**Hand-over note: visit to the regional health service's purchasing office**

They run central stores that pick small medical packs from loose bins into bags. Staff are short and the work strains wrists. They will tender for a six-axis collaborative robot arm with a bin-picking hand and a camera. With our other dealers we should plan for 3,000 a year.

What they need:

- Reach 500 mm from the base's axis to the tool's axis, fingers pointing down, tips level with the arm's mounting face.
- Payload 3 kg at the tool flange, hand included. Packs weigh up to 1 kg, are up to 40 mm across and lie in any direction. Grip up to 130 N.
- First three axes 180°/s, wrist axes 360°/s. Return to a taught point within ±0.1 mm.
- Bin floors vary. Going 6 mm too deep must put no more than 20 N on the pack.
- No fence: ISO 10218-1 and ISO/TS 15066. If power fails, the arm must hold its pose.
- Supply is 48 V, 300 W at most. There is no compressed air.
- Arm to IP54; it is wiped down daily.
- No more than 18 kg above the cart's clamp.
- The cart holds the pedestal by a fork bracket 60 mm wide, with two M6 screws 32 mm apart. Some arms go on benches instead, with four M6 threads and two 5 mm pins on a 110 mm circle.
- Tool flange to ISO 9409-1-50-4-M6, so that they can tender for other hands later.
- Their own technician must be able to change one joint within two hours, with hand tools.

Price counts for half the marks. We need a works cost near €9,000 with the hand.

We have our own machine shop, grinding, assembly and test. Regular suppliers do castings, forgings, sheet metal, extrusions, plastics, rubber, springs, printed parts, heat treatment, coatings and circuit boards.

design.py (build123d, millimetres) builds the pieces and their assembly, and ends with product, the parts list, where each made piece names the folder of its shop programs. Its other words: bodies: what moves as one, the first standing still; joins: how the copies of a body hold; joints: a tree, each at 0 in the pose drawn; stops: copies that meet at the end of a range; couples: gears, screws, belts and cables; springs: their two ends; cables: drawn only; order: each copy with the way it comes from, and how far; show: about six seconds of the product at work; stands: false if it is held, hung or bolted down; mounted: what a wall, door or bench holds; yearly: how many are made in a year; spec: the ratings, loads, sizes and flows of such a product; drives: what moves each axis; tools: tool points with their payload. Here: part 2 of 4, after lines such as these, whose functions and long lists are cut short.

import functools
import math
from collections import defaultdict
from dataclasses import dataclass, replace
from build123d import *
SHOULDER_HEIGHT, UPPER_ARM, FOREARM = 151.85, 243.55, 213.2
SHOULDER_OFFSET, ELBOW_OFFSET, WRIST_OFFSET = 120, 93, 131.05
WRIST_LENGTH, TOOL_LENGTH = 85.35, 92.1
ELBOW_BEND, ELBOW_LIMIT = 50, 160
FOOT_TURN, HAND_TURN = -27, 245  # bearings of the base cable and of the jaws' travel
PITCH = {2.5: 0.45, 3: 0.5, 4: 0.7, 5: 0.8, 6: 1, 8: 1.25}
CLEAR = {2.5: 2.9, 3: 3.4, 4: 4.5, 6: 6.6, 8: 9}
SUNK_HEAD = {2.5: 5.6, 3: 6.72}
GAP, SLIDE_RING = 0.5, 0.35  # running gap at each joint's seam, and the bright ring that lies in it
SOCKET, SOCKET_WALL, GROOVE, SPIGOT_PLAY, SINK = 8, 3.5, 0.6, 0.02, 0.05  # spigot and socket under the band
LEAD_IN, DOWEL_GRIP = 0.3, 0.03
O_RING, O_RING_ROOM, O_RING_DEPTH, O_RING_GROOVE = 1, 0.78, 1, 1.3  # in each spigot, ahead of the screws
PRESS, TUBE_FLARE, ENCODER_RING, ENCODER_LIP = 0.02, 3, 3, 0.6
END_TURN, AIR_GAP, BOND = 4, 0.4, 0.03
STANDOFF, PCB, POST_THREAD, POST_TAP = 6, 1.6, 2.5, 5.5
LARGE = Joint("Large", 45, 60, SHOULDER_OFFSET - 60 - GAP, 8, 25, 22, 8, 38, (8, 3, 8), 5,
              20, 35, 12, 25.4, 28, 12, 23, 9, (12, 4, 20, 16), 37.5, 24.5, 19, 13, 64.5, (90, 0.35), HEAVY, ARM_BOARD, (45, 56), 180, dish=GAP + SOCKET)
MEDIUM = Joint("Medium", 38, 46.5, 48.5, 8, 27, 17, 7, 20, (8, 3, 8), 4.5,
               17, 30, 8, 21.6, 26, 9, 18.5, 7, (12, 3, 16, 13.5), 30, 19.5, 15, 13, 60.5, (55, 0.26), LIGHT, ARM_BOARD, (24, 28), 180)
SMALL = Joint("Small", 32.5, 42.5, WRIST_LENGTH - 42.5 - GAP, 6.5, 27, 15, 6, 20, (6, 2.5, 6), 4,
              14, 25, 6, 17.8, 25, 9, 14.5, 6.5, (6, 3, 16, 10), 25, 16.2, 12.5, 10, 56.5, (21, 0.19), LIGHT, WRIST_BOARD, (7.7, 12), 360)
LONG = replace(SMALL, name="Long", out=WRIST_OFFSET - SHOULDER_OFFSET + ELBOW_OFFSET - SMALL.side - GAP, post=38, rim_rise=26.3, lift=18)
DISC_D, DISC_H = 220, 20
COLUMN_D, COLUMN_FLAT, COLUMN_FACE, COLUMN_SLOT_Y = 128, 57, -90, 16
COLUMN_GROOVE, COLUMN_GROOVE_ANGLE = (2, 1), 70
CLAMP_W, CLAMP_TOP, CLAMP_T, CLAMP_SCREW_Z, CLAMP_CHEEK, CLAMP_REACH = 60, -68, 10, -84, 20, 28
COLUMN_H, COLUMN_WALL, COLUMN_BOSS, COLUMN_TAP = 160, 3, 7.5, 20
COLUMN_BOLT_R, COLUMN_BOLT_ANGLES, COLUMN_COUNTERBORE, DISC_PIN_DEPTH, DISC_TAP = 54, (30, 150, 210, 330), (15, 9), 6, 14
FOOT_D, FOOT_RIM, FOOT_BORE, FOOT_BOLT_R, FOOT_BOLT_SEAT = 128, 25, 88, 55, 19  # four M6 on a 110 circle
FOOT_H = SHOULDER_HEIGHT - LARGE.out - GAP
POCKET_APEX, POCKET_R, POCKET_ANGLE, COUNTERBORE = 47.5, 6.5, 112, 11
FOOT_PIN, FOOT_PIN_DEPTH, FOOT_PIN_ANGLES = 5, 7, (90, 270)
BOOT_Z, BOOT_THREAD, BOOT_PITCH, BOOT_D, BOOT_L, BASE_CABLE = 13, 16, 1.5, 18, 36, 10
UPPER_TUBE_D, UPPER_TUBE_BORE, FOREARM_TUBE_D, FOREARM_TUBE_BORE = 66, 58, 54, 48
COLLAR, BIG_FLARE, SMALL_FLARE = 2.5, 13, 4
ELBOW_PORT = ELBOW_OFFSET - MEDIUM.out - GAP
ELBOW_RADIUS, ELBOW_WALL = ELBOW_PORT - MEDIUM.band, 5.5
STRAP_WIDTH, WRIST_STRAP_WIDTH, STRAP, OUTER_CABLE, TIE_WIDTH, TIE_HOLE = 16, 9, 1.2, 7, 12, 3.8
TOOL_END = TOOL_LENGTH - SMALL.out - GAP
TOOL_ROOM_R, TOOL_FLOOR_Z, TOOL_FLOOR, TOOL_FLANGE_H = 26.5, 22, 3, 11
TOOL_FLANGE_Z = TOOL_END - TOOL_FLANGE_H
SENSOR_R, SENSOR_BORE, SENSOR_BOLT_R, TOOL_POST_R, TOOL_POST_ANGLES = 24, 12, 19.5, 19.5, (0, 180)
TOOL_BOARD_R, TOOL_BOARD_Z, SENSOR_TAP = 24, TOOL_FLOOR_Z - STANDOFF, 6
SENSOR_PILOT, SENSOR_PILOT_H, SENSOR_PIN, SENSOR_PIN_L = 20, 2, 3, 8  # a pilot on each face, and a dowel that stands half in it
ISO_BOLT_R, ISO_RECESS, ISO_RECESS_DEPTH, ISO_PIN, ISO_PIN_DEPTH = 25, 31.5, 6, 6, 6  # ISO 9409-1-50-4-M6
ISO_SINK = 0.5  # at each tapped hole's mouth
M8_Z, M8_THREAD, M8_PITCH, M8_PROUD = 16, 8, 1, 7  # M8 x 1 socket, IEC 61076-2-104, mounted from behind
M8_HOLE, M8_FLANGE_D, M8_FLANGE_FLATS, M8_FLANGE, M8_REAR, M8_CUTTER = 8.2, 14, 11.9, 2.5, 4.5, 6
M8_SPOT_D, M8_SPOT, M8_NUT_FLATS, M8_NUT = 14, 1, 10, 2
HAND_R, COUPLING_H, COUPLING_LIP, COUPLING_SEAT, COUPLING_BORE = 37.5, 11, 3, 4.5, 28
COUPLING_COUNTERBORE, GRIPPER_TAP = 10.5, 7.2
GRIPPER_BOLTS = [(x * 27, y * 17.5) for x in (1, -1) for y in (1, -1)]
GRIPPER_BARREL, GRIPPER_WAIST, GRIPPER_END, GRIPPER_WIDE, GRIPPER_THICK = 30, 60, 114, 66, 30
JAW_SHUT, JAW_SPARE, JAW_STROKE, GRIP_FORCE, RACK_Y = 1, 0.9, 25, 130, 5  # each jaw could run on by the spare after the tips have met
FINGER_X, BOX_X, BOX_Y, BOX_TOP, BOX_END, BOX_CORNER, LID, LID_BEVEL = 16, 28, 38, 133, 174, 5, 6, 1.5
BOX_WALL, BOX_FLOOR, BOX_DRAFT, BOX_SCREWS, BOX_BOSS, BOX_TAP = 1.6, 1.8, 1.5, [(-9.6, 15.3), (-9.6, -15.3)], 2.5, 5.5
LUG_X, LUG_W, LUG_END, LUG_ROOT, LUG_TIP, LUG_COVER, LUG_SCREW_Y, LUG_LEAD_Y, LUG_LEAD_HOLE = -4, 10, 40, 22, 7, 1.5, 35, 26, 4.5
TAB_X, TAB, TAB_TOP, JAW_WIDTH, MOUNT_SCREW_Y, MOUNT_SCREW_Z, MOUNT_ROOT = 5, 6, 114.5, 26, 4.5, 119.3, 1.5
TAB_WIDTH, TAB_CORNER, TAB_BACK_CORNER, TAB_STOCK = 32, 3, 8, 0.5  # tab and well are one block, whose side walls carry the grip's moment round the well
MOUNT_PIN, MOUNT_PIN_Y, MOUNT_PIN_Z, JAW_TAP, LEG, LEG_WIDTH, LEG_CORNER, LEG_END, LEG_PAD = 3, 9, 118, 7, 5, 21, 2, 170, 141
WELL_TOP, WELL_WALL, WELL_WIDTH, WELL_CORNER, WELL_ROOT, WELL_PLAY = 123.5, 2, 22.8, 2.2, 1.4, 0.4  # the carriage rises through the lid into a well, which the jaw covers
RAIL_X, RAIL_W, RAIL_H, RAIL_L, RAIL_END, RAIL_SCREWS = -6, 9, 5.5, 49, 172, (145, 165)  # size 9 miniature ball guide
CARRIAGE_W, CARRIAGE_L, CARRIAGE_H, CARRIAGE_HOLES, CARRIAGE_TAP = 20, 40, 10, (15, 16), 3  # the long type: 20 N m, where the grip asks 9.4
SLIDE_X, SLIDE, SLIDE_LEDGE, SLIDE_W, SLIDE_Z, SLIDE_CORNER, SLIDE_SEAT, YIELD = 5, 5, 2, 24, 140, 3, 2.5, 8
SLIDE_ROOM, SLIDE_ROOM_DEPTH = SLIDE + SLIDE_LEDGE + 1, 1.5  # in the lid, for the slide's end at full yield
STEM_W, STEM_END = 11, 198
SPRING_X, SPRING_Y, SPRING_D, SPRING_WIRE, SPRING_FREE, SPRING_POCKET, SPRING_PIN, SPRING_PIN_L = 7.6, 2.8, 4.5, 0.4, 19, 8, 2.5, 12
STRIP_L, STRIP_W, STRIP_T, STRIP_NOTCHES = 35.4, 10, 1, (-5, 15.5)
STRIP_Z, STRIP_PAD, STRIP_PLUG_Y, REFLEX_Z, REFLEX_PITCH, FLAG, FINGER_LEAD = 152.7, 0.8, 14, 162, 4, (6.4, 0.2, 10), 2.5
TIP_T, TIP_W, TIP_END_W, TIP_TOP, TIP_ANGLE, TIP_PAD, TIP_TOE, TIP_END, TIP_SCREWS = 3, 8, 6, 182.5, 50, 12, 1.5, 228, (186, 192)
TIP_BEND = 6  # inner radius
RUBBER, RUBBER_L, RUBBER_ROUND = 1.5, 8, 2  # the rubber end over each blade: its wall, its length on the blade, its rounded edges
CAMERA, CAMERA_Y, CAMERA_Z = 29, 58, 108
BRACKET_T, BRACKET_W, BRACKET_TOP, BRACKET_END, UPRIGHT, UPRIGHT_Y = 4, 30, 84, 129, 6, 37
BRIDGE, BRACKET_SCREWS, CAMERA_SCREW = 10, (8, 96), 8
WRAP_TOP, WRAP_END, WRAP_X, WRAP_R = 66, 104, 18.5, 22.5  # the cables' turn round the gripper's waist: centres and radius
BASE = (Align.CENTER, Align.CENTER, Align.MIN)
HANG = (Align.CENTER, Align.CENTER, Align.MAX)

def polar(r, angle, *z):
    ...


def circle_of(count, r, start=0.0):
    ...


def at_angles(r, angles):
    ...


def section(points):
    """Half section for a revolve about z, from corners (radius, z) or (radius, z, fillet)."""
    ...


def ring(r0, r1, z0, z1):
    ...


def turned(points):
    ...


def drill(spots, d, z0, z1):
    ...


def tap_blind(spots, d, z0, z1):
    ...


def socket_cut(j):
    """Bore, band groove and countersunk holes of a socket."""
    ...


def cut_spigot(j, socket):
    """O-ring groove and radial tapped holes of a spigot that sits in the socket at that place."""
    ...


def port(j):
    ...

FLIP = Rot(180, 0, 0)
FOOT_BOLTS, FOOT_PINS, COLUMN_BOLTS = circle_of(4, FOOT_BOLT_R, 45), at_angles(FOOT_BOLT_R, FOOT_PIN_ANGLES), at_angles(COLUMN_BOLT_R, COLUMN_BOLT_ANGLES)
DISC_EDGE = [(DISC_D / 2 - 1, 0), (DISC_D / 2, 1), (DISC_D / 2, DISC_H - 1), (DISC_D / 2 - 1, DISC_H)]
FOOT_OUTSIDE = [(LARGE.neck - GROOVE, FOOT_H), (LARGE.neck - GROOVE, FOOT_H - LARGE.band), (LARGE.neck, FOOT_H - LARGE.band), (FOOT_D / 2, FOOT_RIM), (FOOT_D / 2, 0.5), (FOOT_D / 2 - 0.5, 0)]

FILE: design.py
FOOT_INSIDE = [(FOOT_BORE / 2 + 0.5, 0), (FOOT_BORE / 2, 0.5), (FOOT_BORE / 2, 58), (LARGE.socket_r - 2.5, 72), (LARGE.socket_r - 2.5, FOOT_H)]
BOOT = Plane((FOOT_D / 2, 0, BOOT_Z), (0, 1, 0), (1, 0, 0)).location


@functools.cache
def column_section():
    """The extrusion: a tube with one flat, two size 8 T-slots in it, and four screw channels."""
    face = Rot(0, 0, COLUMN_FACE)
    with BuildSketch() as hollow:
        Circle(COLUMN_D / 2 - COLUMN_WALL)
        with Locations(face * Pos(COLUMN_FLAT - 12, 0)):
            Rectangle(COLUMN_D, COLUMN_D, align=(Align.MIN, Align.CENTER), mode=Mode.SUBTRACT)
        with Locations(*COLUMN_BOLTS):
            Circle(COLUMN_BOSS, mode=Mode.SUBTRACT)
        fillet([v for v in hollow.vertices() if (face.inverse() * Pos(v)).position.X < COLUMN_FLAT - 13 and Vector(v).length > COLUMN_BOLT_R], 2)
    with BuildSketch() as profile:
        Circle(COLUMN_D / 2)
        with Locations(face * Pos(COLUMN_FLAT, 0)):
            Rectangle(COLUMN_D, COLUMN_D, align=(Align.MIN, Align.CENTER), mode=Mode.SUBTRACT)
        with Locations(*[face * Pos(COLUMN_FLAT - 4, y * COLUMN_SLOT_Y) for y in (1, -1)]):
            Rectangle(9, 8, mode=Mode.SUBTRACT)
            Rectangle(5, 16, align=(Align.MAX, Align.CENTER), mode=Mode.SUBTRACT)
        with Locations(face * Pos(COLUMN_FLAT, 0), *[face * Rot(0, 0, a * COLUMN_GROOVE_ANGLE) * Pos(COLUMN_D / 2, 0) for a in (1, -1)]):
            Rectangle(2 * COLUMN_GROOVE[1], COLUMN_GROOVE[0], mode=Mode.SUBTRACT)
        add(hollow.sketch.faces().sort_by(SortBy.AREA)[-1], mode=Mode.SUBTRACT)
        with Locations(*COLUMN_BOLTS):
            Circle((8 - PITCH[8]) / 2, mode=Mode.SUBTRACT)
    return profile.sketch


def make_pedestal_column():
    with BuildPart() as column:
        extrude(column_section(), -COLUMN_H)
        drill(COLUMN_BOLTS, 8, -COLUMN_TAP, 0)
    return column.part


COLUMN_CLAMP = Rot(0, 0, COLUMN_FACE) * Pos(COLUMN_FLAT, 0, 0)
CLAMP_HOLES = [Plane((0, y * COLUMN_SLOT_Y, CLAMP_SCREW_Z), (0, 1, 0), (1, 0, 0)).location for y in (1, -1)]


def make_column_bracket():
    """The fork by which the cart's frame holds the column; x = 0 is the column's flat."""
    end, cheek = 10 - COLUMN_H, CLAMP_SCREW_Z - 10  # its lower end
    with BuildPart() as bracket:
        with Locations((0, 0, end)):
            Box(CLAMP_T, CLAMP_W, CLAMP_TOP - end, align=(Align.MIN, Align.CENTER, Align.MIN))
        with BuildSketch(*[Plane.XZ.offset(y * (CLAMP_W - CLAMP_CHEEK) / 2) for y in (1, -1)]):
            Polygon((CLAMP_T, cheek), (CLAMP_T, end), (CLAMP_REACH, end), (CLAMP_REACH, cheek - 24), align=None)
        extrude(amount=CLAMP_CHEEK / 2, both=True)
        with Locations((CLAMP_T, 0, CLAMP_SCREW_Z + 1)):
            Box(CLAMP_T - 2, CLAMP_W - 10, 20, mode=Mode.SUBTRACT)
        with Locations(*CLAMP_HOLES):
            Cylinder(CLEAR[6] / 2, CLAMP_T, align=BASE, mode=Mode.SUBTRACT)
    return bracket.part


def make_slot_nut():
    with BuildPart() as nut:
        Box(13.5, 22, 4, align=HANG)
        Box(7.8, 22, 2, align=BASE)
        drill([(0, 0)], 6, -4, 2)
    return nut.part


def make_pedestal_disc():
    with BuildPart() as disc:
        revolve(section([(0, 0), *DISC_EDGE, (0, DISC_H)]), Axis.Z)
        tap_blind(FOOT_BOLTS, 6, DISC_H, DISC_H - DISC_TAP)
        drill(FOOT_PINS, FOOT_PIN - DOWEL_GRIP, DISC_H - DISC_PIN_DEPTH, DISC_H)
        drill(COLUMN_BOLTS, CLEAR[8], 0, DISC_H)  # M8 bolts into the column
        drill(COLUMN_BOLTS, COLUMN_COUNTERBORE[0], DISC_H - COLUMN_COUNTERBORE[1], DISC_H)
    return disc.part


def pocket_corners():
    """A bolt pocket about the +x axis: its mouth's two corners and, between them, the apex."""
    x, y = polar(34, POCKET_ANGLE / 2)
    return [(POCKET_APEX + x, y), (POCKET_APEX, 0), (POCKET_APEX + x, -y)]


def make_foot():
    with BuildSketch() as pocket:
        Polygon(*pocket_corners(), align=None)
        fillet(pocket.vertices().sort_by(Axis.X)[0], POCKET_R)
    with BuildPart() as foot:
        revolve(section(FOOT_OUTSIDE + FOOT_INSIDE), Axis.Z)
        with BuildSketch(Plane.XY.offset(FOOT_RIM)):
            with PolarLocations(0, 4, 45):
                add(pocket.sketch)
        extrude(amount=FOOT_H, mode=Mode.SUBTRACT)
        drill(FOOT_BOLTS, CLEAR[6], 0, FOOT_RIM)
        drill(FOOT_BOLTS, COUNTERBORE, FOOT_BOLT_SEAT, FOOT_RIM)
        drill(FOOT_PINS, FOOT_PIN + 0.05, 0, FOOT_PIN_DEPTH)
        with Locations(BOOT):
            Cylinder(BOOT_THREAD / 2, FOOT_D / 2 - 30, align=HANG, mode=Mode.SUBTRACT)
        with Locations((0, 0, FOOT_H)):
            add(socket_cut(LARGE), mode=Mode.SUBTRACT)
    return foot.part


def make_cable_boot():
    bore = BASE_CABLE / 2 + 0.1
    return turned([(bore, -10), (BOOT_THREAD / 2, -10), (BOOT_THREAD / 2, 0), (BOOT_D / 2, 0), (BOOT_D / 2, 8), (bore + 1.5, BOOT_L), (bore, BOOT_L)])


def make_base_plug():
    bore = BASE_CABLE / 2 + 0.1
    return turned([(0, 12), (bore, 12), (bore, 0), (8, 0), (11, 3), (11, 16), (10, 16), (10, 19), (11.5, 19), (11.5, 42), (13, 42), (13, 58), (10.5, 58), (10.5, 50), (0, 50)])


def make_hand_plug():
    bore = OUTER_CABLE / 2 + 0.1
    return turned([(0, 10), (bore, 10), (bore, 0), (4.5, 0), (7, 12), (7, 28), (7.5, 28), (7.5, 36), (6, 36), (6, 44), (4.2, 44), (4.2, 36), (0, 36)])


# ================================================================ tubes and elbow bend
def tube_outside(lower, upper, length, d, _):
    """From the lower spigot's end to the upper one's."""
    end, r = SOCKET - 0.3, d / 2
    flare = BIG_FLARE * (lower.neck - r) / (LARGE.neck - UPPER_TUBE_D / 2)
    return [(lower.spigot_r - 0.5, -end), (lower.spigot_r, 0.5 - end), (lower.spigot_r, 0), (lower.neck, 0), (lower.neck, COLLAR), (r, COLLAR + round(flare)),
            (r, length - COLLAR - SMALL_FLARE), (upper.neck, length - COLLAR), (upper.neck, length), (upper.spigot_r, length), (upper.spigot_r, length + end - 0.5), (upper.spigot_r - 0.5, length + end)]


def tube_inside(lower, upper, length, _, bore):
    end = SOCKET - 0.3
    return [(lower.spigot_bore, -end), (lower.spigot_bore, 3), (bore / 2, 14), (bore / 2, length + end)]


def make_tube(lower, upper, length, d, bore):
    sizes = lower, upper, length, d, bore
    with BuildPart() as tube:
        revolve(section(tube_outside(*sizes) + tube_inside(*sizes)[::-1]), Axis.Z)
        cut_spigot(lower, Location())
        cut_spigot(upper, Pos(0, 0, length) * FLIP)
    return tube.part


ELBOW_PORTS = Pos(0, 0, ELBOW_PORT), Plane((ELBOW_PORT, 0, 0), (0, 0, 1), (1, 0, 0)).location


def elbow_sweep(r):
    """The quarter turn between the two bands."""
    with BuildPart() as bend:
        with BuildSketch(Plane.XY.offset(ELBOW_RADIUS)):
            Circle(r)
        revolve(axis=Axis((ELBOW_RADIUS, 0, ELBOW_RADIUS), (0, -1, 0)), revolution_arc=90)
    return bend.part


def make_elbow_bend():
    with BuildPart() as elbow:
        add(elbow_sweep(MEDIUM.neck))
        with Locations(*ELBOW_PORTS):
            Cylinder(MEDIUM.neck - GROOVE, MEDIUM.band, align=HANG)
        add(elbow_sweep(MEDIUM.neck - ELBOW_WALL), mode=Mode.SUBTRACT)
        with Locations(*ELBOW_PORTS):
            add(socket_cut(MEDIUM), mode=Mode.SUBTRACT)
    return elbow.part


def strap_cables(r):
    """Where the two outside cables lie under a strap round a limb of that radius."""
    spread = math.degrees(math.asin((OUTER_CABLE / 2 + 0.1) / (r + OUTER_CABLE / 2)))
    return at_angles(r + OUTER_CABLE / 2 + 0.4, (spread, -spread))


def make_strap(r, width):
    def loop(grow):
        side = r + OUTER_CABLE / 2 + 0.4
        centres = [((0, 0), r), *[(c, OUTER_CABLE / 2 + 0.4) for c in strap_cables(r)[::-1]]]
        lean = math.degrees(math.atan2(*strap_cables(r)[0][::-1]) + math.acos((r - centres[1][1]) / side))
        with BuildSketch() as face:
            with BuildLine():
                ends = []
                for (centre, radius), (a, b) in zip(centres, ((lean, 360 - lean), (-lean, 0), (0, lean))):
                    ends.append(CenterArc(centre, radius + grow, a, b - a))
                for arc, following in zip(ends, ends[1:] + ends[:1]):
                    Line(arc @ 1, following @ 0)
            make_face()
        return face.sketch

    with BuildPart() as strap:
        extrude(loop(STRAP), width / 2, both=True)
        extrude(loop(0), width / 2, both=True, mode=Mode.SUBTRACT)
    return strap.part


def make_cable_tie():
    with BuildPart() as tie:
        with BuildSketch():
            SlotCenterToCenter(2 * TIE_HOLE, OUTER_CABLE + 3)
            with GridLocations(2 * TIE_HOLE, 0, 2, 1):
                Circle(OUTER_CABLE / 2, mode=Mode.SUBTRACT)
        extrude(amount=TIE_WIDTH / 2, both=True)
    return tie.part


# ================================================================ tool end; the M8 socket looks along +y
SENSOR_TAPS, SENSOR_HOLES, ISO_BOLTS = circle_of(4, SENSOR_BOLT_R, 45), circle_of(4, SENSOR_BOLT_R, 22.5), circle_of(4, ISO_BOLT_R, 45)
TOOL_POSTS, ISO_PIN_AT, SENSOR_PIN_AT = at_angles(TOOL_POST_R, TOOL_POST_ANGLES), (0, ISO_BOLT_R), (0, -SENSOR_BOLT_R)
TOOL_BODY_END = TOOL_FLANGE_Z - GAP
M8_PLACE = Plane((0, SMALL.neck, M8_Z), (1, 0, 0), (0, 1, 0)).location
M8_WALL, M8_FLAT = SMALL.neck - TOOL_ROOM_R, M8_FLANGE_D + 0.4
TOOL_FLANGE_EDGE = [(SMALL.neck - 0.51, TOOL_FLANGE_Z), (SMALL.neck - 0.01, TOOL_FLANGE_Z + 0.5), (SMALL.neck - 0.01, TOOL_END - 0.8), (SMALL.neck - 0.81, TOOL_END)]
TOOL_FLANGE_RECESS = [(ISO_RECESS / 2 + 0.5, TOOL_END), (ISO_RECESS / 2, TOOL_END - 0.5), (ISO_RECESS / 2, TOOL_END - ISO_RECESS_DEPTH)]

TOOL_FLANGE_PILOT = [(SENSOR_PILOT / 2 + LEAD_IN, TOOL_FLANGE_Z), (SENSOR_PILOT / 2, TOOL_FLANGE_Z + LEAD_IN), (SENSOR_PILOT / 2, TOOL_FLANGE_Z + SENSOR_PILOT_H + 0.5)]


def make_tool_body():
    with BuildPart() as body:
        Cylinder(SMALL.neck, TOOL_BODY_END, align=BASE)
        chamfer(body.edges().sort_by(Axis.Z)[-1], 0.5)
        drill([(0, 0)], 2 * TOOL_ROOM_R, 0, TOOL_FLOOR_Z)  # rooms of board and sensor
        drill([(0, 0)], 2 * TOOL_ROOM_R, TOOL_FLOOR_Z + TOOL_FLOOR, TOOL_BODY_END)
        drill([(0, 0)], SENSOR_PILOT, 0, TOOL_BODY_END)
        drill([SENSOR_PIN_AT], SENSOR_PIN - DOWEL_GRIP, TOOL_FLOOR_Z, TOOL_FLOOR_Z + TOOL_FLOOR)
        drill(SENSOR_TAPS, CLEAR[3], TOOL_FLOOR_Z, TOOL_FLOOR_Z + TOOL_FLOOR)
        drill(TOOL_POSTS, POST_THREAD, TOOL_FLOOR_Z, TOOL_FLOOR_Z + TOOL_FLOOR)
        with BuildSketch(Plane.XY.offset(SOCKET)):  # a flat for the socket's flange, and a spot face for its nut
            with Locations((0, TOOL_ROOM_R - M8_CUTTER / 2)):
                SlotCenterToCenter(M8_FLAT, M8_CUTTER)
        extrude(amount=TOOL_FLOOR_Z - SOCKET, mode=Mode.SUBTRACT)
        with Locations(M8_PLACE):
            Cylinder(M8_SPOT_D / 2, M8_SPOT, align=HANG, mode=Mode.SUBTRACT)
            Cylinder(M8_HOLE / 2, M8_WALL + 1, align=HANG, mode=Mode.SUBTRACT)
        with Locations(FLIP):
            add(socket_cut(SMALL), mode=Mode.SUBTRACT)
    return body.part


def make_force_sensor():
    top, pilot = TOOL_FLOOR_Z + TOOL_FLOOR, SENSOR_PILOT / 2 - 0.008
    low, high = top - SENSOR_PILOT_H, TOOL_FLANGE_Z + SENSOR_PILOT_H
    with BuildPart() as sensor:
        revolve(section([(SENSOR_BORE / 2, low), (pilot - LEAD_IN, low), (pilot, low + LEAD_IN), (pilot, top), (SENSOR_R, top), (SENSOR_R, top + 8), (SENSOR_R - 1, top + 8),
                         (SENSOR_R - 1, top + 9), (SENSOR_R, top + 9), (SENSOR_R, TOOL_FLANGE_Z), (pilot, TOOL_FLANGE_Z), (pilot, high - LEAD_IN), (pilot - LEAD_IN, high),
                         (SENSOR_BORE / 2, high)]), Axis.Z)
        drill(SENSOR_TAPS, 3, top, top + 7)
        drill(SENSOR_HOLES, CLEAR[3], top, TOOL_FLANGE_Z)
        drill(SENSOR_HOLES, 6, top, TOOL_FLANGE_Z - 3)
        drill(TOOL_POSTS, 4, top, top + 3)
        for face, inward in ((top, 1), (TOOL_FLANGE_Z, -1)):
            drill([SENSOR_PIN_AT], SENSOR_PIN + PRESS, face, face + inward * (SENSOR_PIN_L / 2 + 1))
    return sensor.part


def make_tool_flange():
    with BuildPart() as flange:
        revolve(section([(0, TOOL_FLANGE_PILOT[-1][1]), *TOOL_FLANGE_PILOT[::-1], *TOOL_FLANGE_EDGE, *TOOL_FLANGE_RECESS, (0, TOOL_END - ISO_RECESS_DEPTH)]), Axis.Z)
        drill(ISO_BOLTS, 6, TOOL_FLANGE_Z, TOOL_END)
        with Locations(*[(x, y, TOOL_END) for x, y in ISO_BOLTS]):
            Cone(3, 3 + ISO_SINK, ISO_SINK, align=HANG, mode=Mode.SUBTRACT)
        drill([ISO_PIN_AT], ISO_PIN, TOOL_END - ISO_PIN_DEPTH, TOOL_END)
        tap_blind(SENSOR_HOLES, 3, TOOL_FLANGE_Z, TOOL_FLANGE_Z + SENSOR_TAP)
        drill([SENSOR_PIN_AT], SENSOR_PIN - DOWEL_GRIP, TOOL_FLANGE_Z, TOOL_FLANGE_Z + SENSOR_PIN_L / 2 + 1)
    return flange.part


def make_tool_board():
    with BuildPart() as board:
        with BuildSketch():
            Circle(TOOL_BOARD_R)
            with Locations((0, TOOL_BOARD_R + 2), (0, -TOOL_BOARD_R - 5)):
                RectangleRounded(11, 20, 2, mode=Mode.SUBTRACT)
        extrude(amount=PCB)
        drill(TOOL_POSTS, 2.7, 0, PCB)
    return board.part


def make_tool_socket():
    """Goes in from the board's room, plug and all. A flat of its flange lies on the room's floor, and so sets its key; the flange holds an O-ring."""
    r, flange, face, groove = M8_THREAD / 2, M8_FLANGE_D / 2, -M8_WALL, M8_THREAD / 2 + O_RING_GROOVE
    with BuildPart() as socket:
        revolve(section([(0, face - M8_REAR), (3.5, face - M8_REAR), (3.5, face - M8_FLANGE), (flange, face - M8_FLANGE), (flange, face), (groove, face), (groove, face - O_RING_ROOM),
                         (r, face - O_RING_ROOM), (r, M8_PROUD), (2.8, M8_PROUD), (2.8, 2), (0, 2)]), Axis.Z)
        Box(M8_FLANGE_D + 1, M8_FLANGE_FLATS, 30, mode=Mode.INTERSECT)
    return socket.part


def make_socket_nut():
    with BuildPart() as nut:
        with BuildSketch():
            RegularPolygon(M8_NUT_FLATS / 2, 6, major_radius=False)
            Circle(M8_THREAD / 2, mode=Mode.SUBTRACT)
        extrude(amount=M8_NUT)
    return nut.part


def make_wrist_plug():
    """The gripper's angled plug in its guard."""
    with BuildPart() as plug:
        with Locations((0, SMALL.neck + 6, M8_Z - 9)):
            Box(24, 20, TOOL_END - COUPLING_LIP - M8_Z + 8.5, align=BASE)
        fillet(plug.edges().filter_by(Axis.Z).group_by(Axis.Y)[-1], 3)
        Cylinder(SMALL.neck + 0.4, TOOL_END, align=BASE, mode=Mode.SUBTRACT)
        with Locations(M8_PLACE * Pos(0, 0, -2)):
            Cylinder(6.2, 3.5, align=BASE, mode=Mode.SUBTRACT)
            Cylinder(4, M8_PROUD + 2, align=BASE, mode=Mode.SUBTRACT)
    return plug.part


# ================================================================ hand
COUPLING_EDGE = [(HAND_R - 0.5, -COUPLING_LIP), (HAND_R, 0.5 - COUPLING_LIP), (HAND_R, COUPLING_H - 0.5), (HAND_R - 0.5, COUPLING_H)]
COUPLING_INSIDE = [(SMALL.neck + 0.52, -COUPLING_LIP), (SMALL.neck + 0.02, 0.5 - COUPLING_LIP), (SMALL.neck + 0.02, 0), (COUPLING_BORE / 2, 0), (COUPLING_BORE / 2, COUPLING_H)]


def make_coupling():
    with BuildPart() as coupling:
        revolve(section(COUPLING_EDGE + COUPLING_INSIDE[::-1]), Axis.Z)
        drill(ISO_BOLTS, CLEAR[6], 0, COUPLING_H)
        drill(ISO_BOLTS, COUPLING_COUNTERBORE, COUPLING_SEAT, COUPLING_H)
        drill([ISO_PIN_AT], ISO_PIN + 0.05, 0, COUPLING_H)
        tap_blind(GRIPPER_BOLTS, 4, COUPLING_H, COUPLING_H - GRIPPER_TAP)
    return coupling.part


def rack_section(play):
    """A jaw's rack, across its travel."""
    with BuildSketch(Plane.YZ) as tee:
        with Locations((RACK_Y, GRIPPER_END - 7.5)):
            Rectangle(9 + 2 * play, 5 + 2 * play)
        with Locations((RACK_Y, GRIPPER_END - 3)):
            Rectangle(5 + 2 * play, 6.2)
    return tee.sketch


def make_gripper():
    with BuildPart() as gripper:
        revolve(section([(0, COUPLING_H - 2), (COUPLING_BORE / 2 - 0.05, COUPLING_H - 2), (COUPLING_BORE / 2 - 0.05, COUPLING_H), (HAND_R, COUPLING_H), (HAND_R, GRIPPER_BARREL),
                         (HAND_R - 1.5, GRIPPER_BARREL + 6), (HAND_R - 4, GRIPPER_BARREL + 22), (GRIPPER_WIDE / 2, GRIPPER_WAIST + 6), (GRIPPER_WIDE / 2, GRIPPER_END - 2),
                         (GRIPPER_WIDE / 2 - 2, GRIPPER_END), (0, GRIPPER_END)]), Axis.Z)
        with BuildSketch(Plane.YZ) as flank:
            Polygon((HAND_R + 2, GRIPPER_BARREL - 1), (GRIPPER_THICK / 2, GRIPPER_WAIST), (GRIPPER_THICK / 2, GRIPPER_END + 1), (HAND_R + 2, GRIPPER_END + 1), align=None)
            fillet(flank.vertices().sort_by_distance((GRIPPER_THICK / 2, GRIPPER_WAIST, 0))[0], 25)
            mirror(about=Plane.YZ)
        extrude(amount=HAND_R + 1, both=True, mode=Mode.SUBTRACT)
        drill(GRIPPER_BOLTS, CLEAR[4], COUPLING_H, GRIPPER_BARREL)
        with BuildSketch(Plane.XY.offset(GRIPPER_BARREL)):  # the screws' heads lie in open scallops
            for x, y in GRIPPER_BOLTS:
                SlotCenterPoint((1.2 * x, 1.2 * y), (x, y), 8.4)
        extrude(amount=GRIPPER_END, mode=Mode.SUBTRACT)
        for turn in (0, 180):
            extrude(Rot(0, 0, turn) * rack_section(0.05), HAND_R, both=True, mode=Mode.SUBTRACT)
        with Locations(*[Plane((x * BRACKET_SCREWS[0], GRIPPER_THICK / 2, BRACKET_SCREWS[1]), z_dir=(0, 1, 0)) for x in (1, -1)]):
            Cylinder(2, 8, align=HANG, mode=Mode.SUBTRACT)
    return gripper.part


def across(x, points):
    """Places on a face at x that looks along +x, from (y, z)."""
    return [Plane((x, y, z), (0, 1, 0), (1, 0, 0)).location for y, z in points]


def bore_across(places, d, depth, align=BASE):
    with Locations(*places):
        Cylinder(d / 2, depth, align=align, mode=Mode.SUBTRACT)


# The finger unit's pieces have x = 0 under the middle of its housing; side is the way along y that its lug looks.
JAW_FACE, LID_Z, CARRIAGE_X, SLIDE_END = FINGER_X + TAB_X, BOX_TOP - LID, RAIL_X + CARRIAGE_H, BOX_END - BOX_FLOOR
CARRIAGE_Z, SLIDE_MIDDLE, SPRING_FITTED = RAIL_END - CARRIAGE_L / 2, SLIDE_X + (SLIDE - SLIDE_LEDGE) / 2, SLIDE_Z + SPRING_POCKET - BOX_TOP
WELL_BACK = RAIL_X - WELL_WALL
SPRINGS = [(SPRING_X, y * SPRING_Y) for y in (1, -1)]
SPRING_PIN_Z = BOX_TOP - SPRING_POCKET + YIELD  # the pins end the finger's travel on their pockets' floors
MOUNT_HOLES = across(TAB_X, [(y * MOUNT_SCREW_Y, MOUNT_SCREW_Z) for y in (1, -1)])
MOUNT_PINS = across(TAB_X, [(y * MOUNT_PIN_Y, MOUNT_PIN_Z) for y in (1, -1)])
RAIL_HOLES = across(RAIL_X, [(0, z) for z in RAIL_SCREWS])
SLIDE_HOLES = across(CARRIAGE_X, [(y * CARRIAGE_HOLES[0] / 2, CARRIAGE_Z + z * CARRIAGE_HOLES[1] / 2) for y in (1, -1) for z in (1, -1)])
TIP_HOLES = across(SLIDE_X, [(0, z) for z in TIP_SCREWS])
BRACKET_HOLES = [Plane((x * BRACKET_SCREWS[0], GRIPPER_THICK / 2, BRACKET_SCREWS[1]), (1, 0, 0), (0, 1, 0)).location for x in (1, -1)]
CAMERA_HOLES = [(x * CAMERA_SCREW, CAMERA_Y) for x in (1, -1)]


def make_jaw():
    with BuildPart() as jaw:
        extrude(Pos(JAW_FACE, 0, 0) * rack_section(0), -50)
        with Locations((JAW_FACE - 6, RACK_Y, GRIPPER_END)):
            Box(12, 5, 3)
        with Locations((JAW_FACE, 0, TAB_TOP)):
            Box(TAB_X - WELL_BACK, JAW_WIDTH, WELL_TOP - TAB_TOP - MOUNT_ROOT, align=(Align.MAX, Align.CENTER, Align.MIN))
        bore_across([Pos(FINGER_X, 0, 0) * hole for hole in MOUNT_HOLES], 3, JAW_TAP, HANG)
        bore_across([Pos(FINGER_X, 0, 0) * hole for hole in MOUNT_PINS], MOUNT_PIN + PRESS, 5, HANG)
    return jaw.part


def sheet_section(plane, corners, thickness, radius):
    """Cross-section of sheet that is bent at that inner radius; corners lie in its middle."""
    with BuildLine() as middle:
        FilletPolyline(*corners, radius=radius + thickness / 2)
    path = middle.wire()
    across = Plane(path @ 0, (0, 0, 1), path % 0) * Edge.make_line((0, -thickness / 2), (0, thickness / 2))
    return plane * Sketch(Shell.sweep(across, path).faces()).clean()

def mount_section():
    """The extrusion that the mount is cut from: tab, well, lid and leg. Tab and well have stock, and are milled all round."""
    x, back, well, face = BOX_X / 2, RAIL_X - LEG, WELL_BACK - TAB_STOCK, TAB_X + TAB + TAB_STOCK
    return section([(-x, LID_Z), (well, LID_Z, MOUNT_ROOT), (well, WELL_TOP), (TAB_X, WELL_TOP, MOUNT_ROOT), (TAB_X, TAB_TOP), (face, TAB_TOP), (face, LID_Z, MOUNT_ROOT), (x, LID_Z), (x, BOX_TOP),
                    (RAIL_X, BOX_TOP, MOUNT_ROOT), (RAIL_X, LEG_PAD - 1), (RAIL_X + 1, LEG_PAD), (RAIL_X + 1, LEG_END), (back, LEG_END), (back, BOX_TOP, MOUNT_ROOT), (-x, BOX_TOP)])


def make_finger_mount():
    """Its tab is pinned and screwed to the jaw, its lid closes the housing, and its leg carries the guide's rail in a slot."""
    with BuildPart() as lid:
        with BuildSketch(Plane.XY.offset(LID_Z)):
            RectangleRounded(BOX_X, BOX_Y, BOX_CORNER)
        extrude(amount=LID)
        chamfer(lid.faces().sort_by(Axis.Z)[0].edges(), LID_BEVEL)
    with BuildPart() as mount:
        with Locations((0, 0, LID_Z)):
            Box(BOX_X, BOX_Y, LID, align=BASE)
        # on one side the block of tab and well, rounded clear of the housing's screws; on the other the leg
        for z, end, back, width, corner in ((LID_Z, TAB_TOP, WELL_BACK, TAB_WIDTH, TAB_BACK_CORNER), (BOX_TOP, LEG_END, RAIL_X - LEG, LEG_WIDTH, LEG_CORNER)):
            with BuildSketch(Plane.XY.offset(z)) as plan:
                with Locations((back, 0)):
                    Rectangle(TAB_X + TAB - back, width, align=(Align.MIN, Align.CENTER))
                fillet(plan.vertices().group_by(Axis.X)[0], corner)
                fillet(plan.vertices().group_by(Axis.X)[-1], TAB_CORNER)
            extrude(amount=end - z)
        fillet([edge for face in mount.faces().filter_by(Plane.XY) for wire in face.inner_wires() for edge in wire.edges()], MOUNT_ROOT)
        extrude(mount_section(), BOX_Y / 2, both=True, mode=Mode.INTERSECT)
        with Locations((0, 0, LID_Z)):
            Box(BOX_X, BOX_Y, LID, align=BASE, mode=Mode.SUBTRACT)
        add(lid.part)
        with Locations((RAIL_X, 0, LEG_END)):
            Box(1, RAIL_W + 0.03, LEG_END - LEG_PAD + 1, align=(Align.MIN, Align.CENTER, Align.MAX), mode=Mode.SUBTRACT)
        with BuildSketch(Plane.XY.offset(WELL_TOP - MOUNT_ROOT)):  # beside the rail it leaves the leg its root
            for near, width in ((RAIL_X + WELL_ROOT, WELL_WIDTH), (RAIL_X, RAIL_W + 2 * WELL_CORNER)):
                with Locations((near, 0)):
                    RectangleRounded(CARRIAGE_X + WELL_PLAY - near, width, WELL_CORNER, align=(Align.MIN, Align.CENTER))
        extrude(amount=BOX_TOP + 2 * MOUNT_ROOT - WELL_TOP, mode=Mode.SUBTRACT)
        with BuildSketch(Plane.XY.offset(BOX_TOP)):
            with Locations((SLIDE_MIDDLE, 0)):
                SlotCenterToCenter(SLIDE_W, SLIDE_ROOM, rotation=90)
        extrude(amount=-SLIDE_ROOM_DEPTH, mode=Mode.SUBTRACT)
        drill(BOX_SCREWS, CLEAR[2.5], LID_Z, BOX_TOP)
        drill(SPRINGS, SPRING_D + 0.3, BOX_TOP - SPRING_POCKET, BOX_TOP)
        bore_across(MOUNT_HOLES, CLEAR[3], TAB)
        bore_across(MOUNT_PINS, MOUNT_PIN - DOWEL_GRIP, TAB)
        bore_across(RAIL_HOLES, CLEAR[3], LEG, HANG)
        with Locations(*[hole * Pos(0, 0, -LEG) for hole in RAIL_HOLES]):
            Cone(SUNK_HEAD[3] / 2 + SINK, 0, SUNK_HEAD[3] / 2 + SINK, align=BASE, mode=Mode.SUBTRACT)
    return mount.part


def rail_section(play):
    with BuildSketch() as rail:
        with Locations((RAIL_X + RAIL_H / 2, 0)):
            Rectangle(RAIL_H + 2 * play, RAIL_W + 2 * play)
        with Locations(*[(RAIL_X + RAIL_H - 1.8, y * RAIL_W / 2) for y in (1, -1)]):
            Rectangle(1.4 - 2 * play, 1.4 - 2 * play, mode=Mode.SUBTRACT)
    return rail.sketch


def make_guide_rail():
    with BuildPart() as rail:
        extrude(Pos(0, 0, RAIL_END) * rail_section(0), -RAIL_L)
        bore_across(RAIL_HOLES, 3, RAIL_H)
    return rail.part


def make_guide_carriage():
    with BuildPart() as carriage:
        with Locations((CARRIAGE_X, 0, CARRIAGE_Z)):
            Box(CARRIAGE_H - 1.8, CARRIAGE_W, CARRIAGE_L, align=(Align.MAX, Align.CENTER, Align.CENTER))
        extrude(Pos(0, 0, RAIL_END) * rail_section(0.02), -CARRIAGE_L, mode=Mode.SUBTRACT)
        bore_across(SLIDE_HOLES, 3, CARRIAGE_TAP, HANG)
    return carriage.part


def lug(side, x, width, end, wall, taper):
    """The lug for the lead, or its hollow: it slopes up from the housing's side."""
    slope = Vector(0, side * (LUG_ROOT - LUG_TIP), LUG_END - BOX_Y / 2)
    with BuildPart() as wedge:
        with BuildSketch(Plane.XY.offset(BOX_TOP)):
            with Locations((x, side * (end + BOX_Y / 2 - BOX_CORNER) / 2)):
                RectangleRounded(width, end - BOX_Y / 2 + BOX_CORNER, 2)
        extrude(amount=LUG_ROOT + BOX_CORNER, taper=taper)
        split(bisect_by=Plane((0, side * LUG_END, BOX_TOP + LUG_TIP), z_dir=slope).offset(-wall), keep=Keep.BOTTOM)
    return wedge.part


@functools.cache
def finger_box(side):
    with BuildPart() as box:
        with BuildSketch(Plane.XY.offset(BOX_TOP)):
            RectangleRounded(BOX_X, BOX_Y, BOX_CORNER)
        extrude(amount=BOX_END - BOX_TOP, taper=0.8)
        fillet(box.faces().sort_by(Axis.Z)[-1].edges(), 3)
        add(lug(side, LUG_X, LUG_W, LUG_END, 0, 1.8))
    return box.part


@functools.cache
def finger_room(side):
    """The housing's inside, with the opening for the stem and the lead's way into the lug.."""
    x, y = BOX_SCREWS[0]
    with BuildPart() as room:
        with BuildSketch(Plane.XY.offset(BOX_TOP)) as mouth:
            Rectangle(BOX_X - 2 * BOX_WALL, BOX_Y - 2 * BOX_WALL)
            fillet(mouth.vertices().group_by(Axis.X)[-1], BOX_CORNER - BOX_WALL)
            with Locations(*[(x + BOX_BOSS - 5, end * (y - BOX_BOSS + 5)) for end in (1, -1)]):  # two corners are filled for the screws
                RectangleRounded(10, 10, BOX_BOSS, mode=Mode.SUBTRACT)
            fillet([*mouth.vertices().group_by(Axis.X)[0], *[mouth.vertices().sort_by_distance((x + BOX_BOSS, end * BOX_Y / 2, 0))[0] for end in (1, -1)]], 2)
        extrude(amount=SLIDE_END - BOX_TOP, taper=BOX_DRAFT)
        fillet(room.faces().sort_by(Axis.Z)[-1].edges(), 0.6)
        add(lug(side, LUG_X + 0.3, LUG_W - 4.4, LUG_SCREW_Y - 4, BOX_FLOOR, BOX_DRAFT))
        with BuildSketch(Plane.XY.offset(SLIDE_END)):
            with Locations((SLIDE_MIDDLE, 0)):
                RectangleRounded(SLIDE + SLIDE_LEDGE + 1.2, STEM_W + 2 * SLIDE_CORNER + 0.6, 1)
        extrude(amount=BOX_FLOOR, taper=BOX_DRAFT)
    return room.part


def housing_taps(side):
    return [*BOX_SCREWS, (LUG_X, side * LUG_SCREW_Y)]


def make_finger_housing():
    """A cover that carries the board; its floor is the finger's lower stop."""
    with BuildPart() as housing:
        add(finger_box(-1))
        add(finger_room(-1), mode=Mode.SUBTRACT)
        tap_blind(housing_taps(-1), 2.5, BOX_TOP, BOX_TOP + BOX_TAP)
    return housing.part


def make_mirrored_finger_housing():
    with BuildPart() as housing:
        mirror(make_finger_housing(), Plane.XZ)
    return housing.part


LUG_COVER_L = LUG_END - BOX_Y / 2 - 0.2


def make_lug_cover():
    with BuildPart() as cover:
        with BuildSketch():
            with Locations((0, LUG_END - LUG_COVER_L / 2)):
                RectangleRounded(LUG_W, LUG_COVER_L, 2)
        extrude(amount=LUG_COVER)
        drill([(0, LUG_SCREW_Y)], CLEAR[2.5], 0, LUG_COVER)
        drill([(0, LUG_LEAD_Y)], LUG_LEAD_HOLE, 0, LUG_COVER)
    return cover.part


def make_finger_slide():
    """Two ledges square it on the carriage, and two cheeks square the fingertip on its stem."""
    with BuildPart() as slide:
        with BuildSketch(Plane.YZ.offset(SLIDE_X - SLIDE_LEDGE)) as outline:
            Polygon((0, SLIDE_Z), (SLIDE_W / 2, SLIDE_Z), (SLIDE_W / 2, SLIDE_END), (STEM_W / 2, SLIDE_END), (STEM_W / 2, STEM_END), (0, STEM_END), align=None)
            fillet(outline.vertices().sort_by_distance((STEM_W / 2, SLIDE_END, 0))[0], SLIDE_CORNER)
            mirror(about=Plane.YZ)
        extrude(amount=SLIDE_LEDGE + SLIDE)
        for x, width, end in ((CARRIAGE_X, CARRIAGE_W + 0.1, TIP_TOP), (SLIDE_X, TIP_W + 0.2, STEM_END)):
            with Locations((x, 0, SLIDE_Z)):
                Box(SLIDE_LEDGE, width, end - SLIDE_Z, align=(Align.MAX, Align.CENTER, Align.MIN), mode=Mode.SUBTRACT)
        bore_across(SLIDE_HOLES, CLEAR[3], SLIDE + SLIDE_LEDGE)
        bore_across([hole * Pos(0, 0, SLIDE_SEAT) for hole in SLIDE_HOLES], 6, SLIDE)
        bore_across(TIP_HOLES, CLEAR[2.5], SLIDE)
        drill(SPRINGS, SPRING_PIN - PRESS, SLIDE_Z, SPRING_PIN_Z + SPRING_PIN_L + 0.5)
    return slide.part


def make_sensor_flag():
    with BuildPart() as flag:
        Box(*FLAG)
    return flag.part


# The blade lies on the stem's inner side, so that the grip presses it on to the stem; its pad toes in, so that the very ends meet first.
TIP_X, TIP_POINT, BLADE_END = SLIDE_X - TIP_T / 2, JAW_SHUT - FINGER_X + RUBBER + TIP_T / 2, TIP_END - RUBBER
TIP_HEEL = TIP_POINT + TIP_PAD * math.tan(math.radians(TIP_TOE))
TIP_CORNERS = [(TIP_X, TIP_TOP), (TIP_X, BLADE_END - TIP_PAD - (TIP_X - TIP_HEEL) / math.tan(math.radians(TIP_ANGLE))), (TIP_HEEL, BLADE_END - TIP_PAD), (TIP_POINT, BLADE_END)]
TIP_TAPER = 7
RUBBER_PLACE = Plane((TIP_POINT, 0, BLADE_END), (0, 1, 0), (TIP_POINT - TIP_HEEL, 0, TIP_PAD)).location  # leans with the pad


def make_fingertip():
    with BuildPart() as tip:
        extrude(sheet_section(Plane.XZ, TIP_CORNERS, TIP_T, TIP_BEND), TIP_W / 2, both=True)
        with BuildSketch(Plane.YZ):
            Polygon((TIP_W / 2, BLADE_END - TIP_TAPER), (TIP_W / 2, BLADE_END + 1), (TIP_END_W / 2, BLADE_END + 1), (TIP_END_W / 2, BLADE_END), align=None)
            mirror(about=Plane.YZ)
        extrude(amount=-2 * FINGER_X, mode=Mode.SUBTRACT)
        bore_across(TIP_HOLES, 2.5, TIP_T, HANG)
    return tip.part


def make_rubber_tip():
    """Glued over a fingertip's blade, whose end lies at z = 0."""
    wide, narrow = TIP_W / 2 + BOND, TIP_END_W / 2 + BOND
    with BuildPart() as rubber:
        with Locations((0, 0, -RUBBER_L)):
            Box(TIP_W + 2 * RUBBER, TIP_T + 2 * RUBBER, RUBBER_L + RUBBER, align=BASE)
        fillet(rubber.edges().sort_by(Axis.Z)[4:], RUBBER_ROUND)  # all but the open rim's
        with BuildSketch(Plane.XZ):
            Polygon((narrow, 0), (-narrow, 0), (-wide, -TIP_TAPER), (-wide, -TIP_PAD), (wide, -TIP_PAD), (wide, -TIP_TAPER), align=None)
        extrude(amount=TIP_T / 2 + BOND, both=True, mode=Mode.SUBTRACT)
    return rubber.part


def make_finger_spring():
    return turned(ring(SPRING_D / 2 - SPRING_WIRE, SPRING_D / 2, 0, SPRING_FITTED))


def make_proximity_board():
    with BuildPart() as board:
        with BuildSketch():
            Rectangle(STRIP_W, STRIP_L)
            with Locations(*[(x * STRIP_W / 2, y) for x in (1, -1) for y in STRIP_NOTCHES]):
                Circle(0.8, mode=Mode.SUBTRACT)
        extrude(amount=STRIP_T)
    return board.part


def make_foam_pad():
    with BuildPart() as pad:
        Box(STRIP_W - 2, 34, STRIP_PAD, align=HANG)
    return pad.part


def bracket_loops():
    """The extrusion's outline and its window, as (y, z): bridge from the gripper's flank, upright, arm and strut."""
    flank, face, end, z = GRIPPER_THICK / 2, UPRIGHT_Y + UPRIGHT, CAMERA_Y + CAMERA / 2, BRACKET_SCREWS[1]
    arm, rise = CAMERA_Z - BRACKET_T, CAMERA_Z - BRACKET_T - BRACKET_TOP - 2
    return ([(flank, z - BRIDGE / 2), (UPRIGHT_Y, z - BRIDGE / 2), (UPRIGHT_Y, BRACKET_TOP), (face, BRACKET_TOP), (end, BRACKET_TOP + rise), (end, CAMERA_Z), (face, CAMERA_Z),
             (face, BRACKET_END), (UPRIGHT_Y, BRACKET_END), (UPRIGHT_Y, z + BRIDGE / 2), (flank, z + BRIDGE / 2)],
            [(face, BRACKET_TOP + BRACKET_T), (end - 8, BRACKET_TOP + BRACKET_T + rise * (end - 8 - face) / (end - face)), (end - 8, arm), (face, arm)])


BRACKET_GRIP = UPRIGHT_Y + UPRIGHT - GRIPPER_THICK / 2


def make_camera_bracket():
    outline, window = bracket_loops()
    with BuildPart() as bracket:
        with BuildSketch(Plane.YZ):
            Polygon(*outline, align=None)
            Polygon(*window, align=None, mode=Mode.SUBTRACT)
        extrude(amount=BRACKET_W / 2, both=True)
        drill(CAMERA_HOLES, CLEAR[3], CAMERA_Z - BRACKET_T, CAMERA_Z)
        drill(CAMERA_HOLES, 6, BRACKET_TOP, CAMERA_Z - BRACKET_T)  # the screws pass through the strut
        bore_across(BRACKET_HOLES, CLEAR[4], BRACKET_GRIP)
        bore_across([hole * Pos(0, 0, BRACKET_GRIP) for hole in BRACKET_HOLES], 7.5, CAMERA)
    return bracket.part


def make_gripper_wrap():
    """Tape, wound over both cables round the gripper's waist; the bracket and the leads come out between its turns"""
    with BuildPart() as wrap:
        for grow, mode in ((STRAP, Mode.ADD), (0, Mode.SUBTRACT)):
            for z in (WRAP_TOP, WRAP_END - 8):
                with BuildSketch(Plane.XY.offset(z)):
                    SlotCenterToCenter(2 * WRAP_X, 2 * (WRAP_R + grow) + OUTER_CABLE + 0.8)
            for z in (WRAP_END - 2.5, WRAP_END):  # its last turn lies on the gripper itself
                with BuildSketch(Plane.XY.offset(z)):
                    Circle(GRIPPER_WIDE / 2 + grow)
                    Rectangle(2 * GRIPPER_WIDE, GRIPPER_THICK + 2 * grow, mode=Mode.INTERSECT)
            loft(ruled=True, mode=mode)
        with Locations((0, 0, BRACKET_SCREWS[1])):
            Box(BRACKET_W + 1, UPRIGHT_Y, BRIDGE + 1, align=(Align.CENTER, Align.MIN, Align.CENTER), mode=Mode.SUBTRACT)
        for x, y, z, size in WRAP_GAPS:
            with Locations((x, y, z)):
                Box(*size, mode=Mode.SUBTRACT)
    return wrap.part


WRAP_GAPS = [(32, 22, 76, (20, 22, 11)), (-2, -27, 91, (14, 8, 8))]
CAMERA_PLUG = (CAMERA / 2, CAMERA_Y + 4, CAMERA_Z + 12)
CAMERA_LEAD = (CAMERA_PLUG[0] + 6, CAMERA_PLUG[1], CAMERA_PLUG[2] - 10.5)


def make_camera():
    with BuildPart() as camera:
        with Locations((0, CAMERA_Y, CAMERA_Z)):
            Box(CAMERA, CAMERA, CAMERA, align=BASE)
        fillet(camera.edges().filter_by(Axis.Z), 2)
        with Locations((0, CAMERA_Y, CAMERA_Z + CAMERA)):
            Cylinder(10, 5, align=BASE)  # lens
        drill([(0, CAMERA_Y)], 14, CAMERA_Z + CAMERA + 3, CAMERA_Z + CAMERA + 5)
        drill(CAMERA_HOLES, 3, CAMERA_Z, CAMERA_Z + 6)
        with Locations(CAMERA_PLUG):
            Box(12, 8, 3, mode=Mode.SUBTRACT)
    return camera.part


def make_camera_plug():
    with BuildPart() as plug:
        with Locations(CAMERA_PLUG):
            Box(12, 13, 21, align=(Align.MIN, Align.CENTER, Align.CENTER))
        fillet(plug.edges(), 2)
        with Locations(CAMERA_PLUG):
            Box(12, 8.02, 3.02)
        with Locations(*across(CAMERA_PLUG[0] + 12, [(CAMERA_PLUG[1] - 2, CAMERA_PLUG[2] + z) for z in (6, -6)])):
            Cylinder(2.5, 4, align=BASE)  # thumb screws
    return plug.part


# ================================================================ where everything stands
def frame(origin, x, z):
    return Plane(origin, x, z).location


def point(place, *xyz):
    return (place * Pos(*xyz)).position


def way(place, *xyz):
    return point(place, *xyz) - place.position


UP, AWAY, LEVEL = Vector(0, 0, 1), Vector(0, 1, 0), Vector(-1, 0, 0)
ALONG_FOREARM = UP.rotate(Axis.Y, -ELBOW_BEND)
TABLE = Vector(0, 0, COLUMN_H)
AT_J2 = TABLE + (0, SHOULDER_OFFSET, DISC_H + SHOULDER_HEIGHT)
AT_J3 = AT_J2 + UP * UPPER_ARM
AT_BEND = AT_J3 - AWAY * ELBOW_OFFSET
AT_J4 = AT_BEND + ALONG_FOREARM * FOREARM
AT_J5 = Vector(AT_J4.X, WRIST_OFFSET, AT_J4.Z)
AT_J6 = AT_J5 + LEVEL * WRIST_LENGTH

PEDESTAL = Pos(TABLE) * Rot(0, 0, FOOT_TURN)
FOOT = PEDESTAL * Pos(0, 0, DISC_H)
J1 = frame((0, 0, AT_J2.Z - LARGE.out), AWAY, UP)
J2 = frame(AT_J2 - AWAY * LARGE.out, UP, AWAY)
J3 = frame(AT_J3 - AWAY * MEDIUM.out, -UP, AWAY)
BEND = frame(AT_BEND, ALONG_FOREARM, AWAY)
J4 = frame(AT_J4 + AWAY * LONG.out, -ALONG_FOREARM, -AWAY)
J5 = frame(AT_J5 + LEVEL * SMALL.out, -AWAY, -LEVEL)
J6 = frame(AT_J6 - UP * SMALL.out, -LEVEL, UP)
TOOL = frame(AT_J6 - UP * (SMALL.out + GAP), polar(1, HAND_TURN, 0), -UP)
HAND = TOOL * Pos(0, 0, TOOL_END)
FOREARM_STRAP = frame(AT_BEND + ALONG_FOREARM * 75, ALONG_FOREARM.cross(AWAY) - AWAY * 0.8, ALONG_FOREARM)
WRIST_STRAP = J6 * Pos(0, 0, GAP + WRIST_STRAP_WIDTH / 2) * Rot(0, 0, -50)  # on the housing alone, 1 clear of the tool's band
BASE_PLUG = frame(TABLE + (136, -88, -72), (1, 0, 0), -UP)
HAND_PLUGS = [frame(TABLE + at, (1, 0, 0), -UP) for at in ((62, 116, -14), (42, 124, -14))]  # behind the disc
CABLE_TIE = frame(TABLE + (-18, -15, 354), (0.25, 1, 0), (0.5, -0.125, -0.85))

# name, size, housing's place, the socket that its output sits in, the housing's link, the output's link
AXES = [("base", LARGE, J1, FOOT * Pos(0, 0, FOOT_H), "shoulder", "pedestal"),
        ("shoulder", LARGE, J2, J1 * port(LARGE), "upper arm", "shoulder"),
        ("elbow", MEDIUM, J3, BEND * ELBOW_PORTS[0], "upper arm", "forearm"),
        ("wrist 1", LONG, J4, J5 * port(SMALL), "forearm", "wrist 1"),
        ("wrist 2", SMALL, J5, J6 * port(SMALL), "wrist 1", "wrist 2"),
        ("wrist 3", SMALL, J6, TOOL * FLIP, "wrist 2", "tool")]
LINKS = ["pedestal", "shoulder", "upper arm", "forearm", "wrist 1", "wrist 2", "tool"]

PLACES, BODIES = defaultdict(list), defaultdict(list, {link: [] for link in LINKS})
JOINS, JOINTS, COUPLES, DRIVES, STOPS, COILS, LOADS, ORDER, FINISHING = [], [], [], [], [], [], [], [], []


def put(piece, body, *places):
    """Enters copies of a piece, and gives their names."""
    names = []
    for place in places:
        PLACES[piece].append(place)
        names.append(f"{piece}-{len(PLACES[piece])}")
    BODIES[body] += names
    return names


def copies(piece, shape):
    return [place * shape for place in PLACES[piece]]


def join(how, host, *guests):
    JOINS.extend([guest, host[0], how] for names in guests for guest in names)


def step(names, direction=None, travel=140):
    return {"put": names} if direction is None else {"put": names, "from": list(direction), "travel": travel}


def group(name, *steps):
    ORDER.append({"group": name, "steps": list(steps)})
    return ["@" + name]


def spots(place, points, z, turn=Location()):
    return [place * Pos(x, y, z) * turn for x, y in points]


def fit_o_ring(j, socket, link):
    return {"put": put(f"{j.name} O-ring", link, socket * Pos(0, 0, -O_RING_DEPTH)), "in_place": "opened"}  # stretched on


def fit_tube(name, sizes, at, link):
    lower, upper, length, *_ = sizes
    return group(name.lower(), step(put(name, link, at)), fit_o_ring(lower, at, link), fit_o_ring(upper, at * Pos(0, 0, length) * FLIP, link))
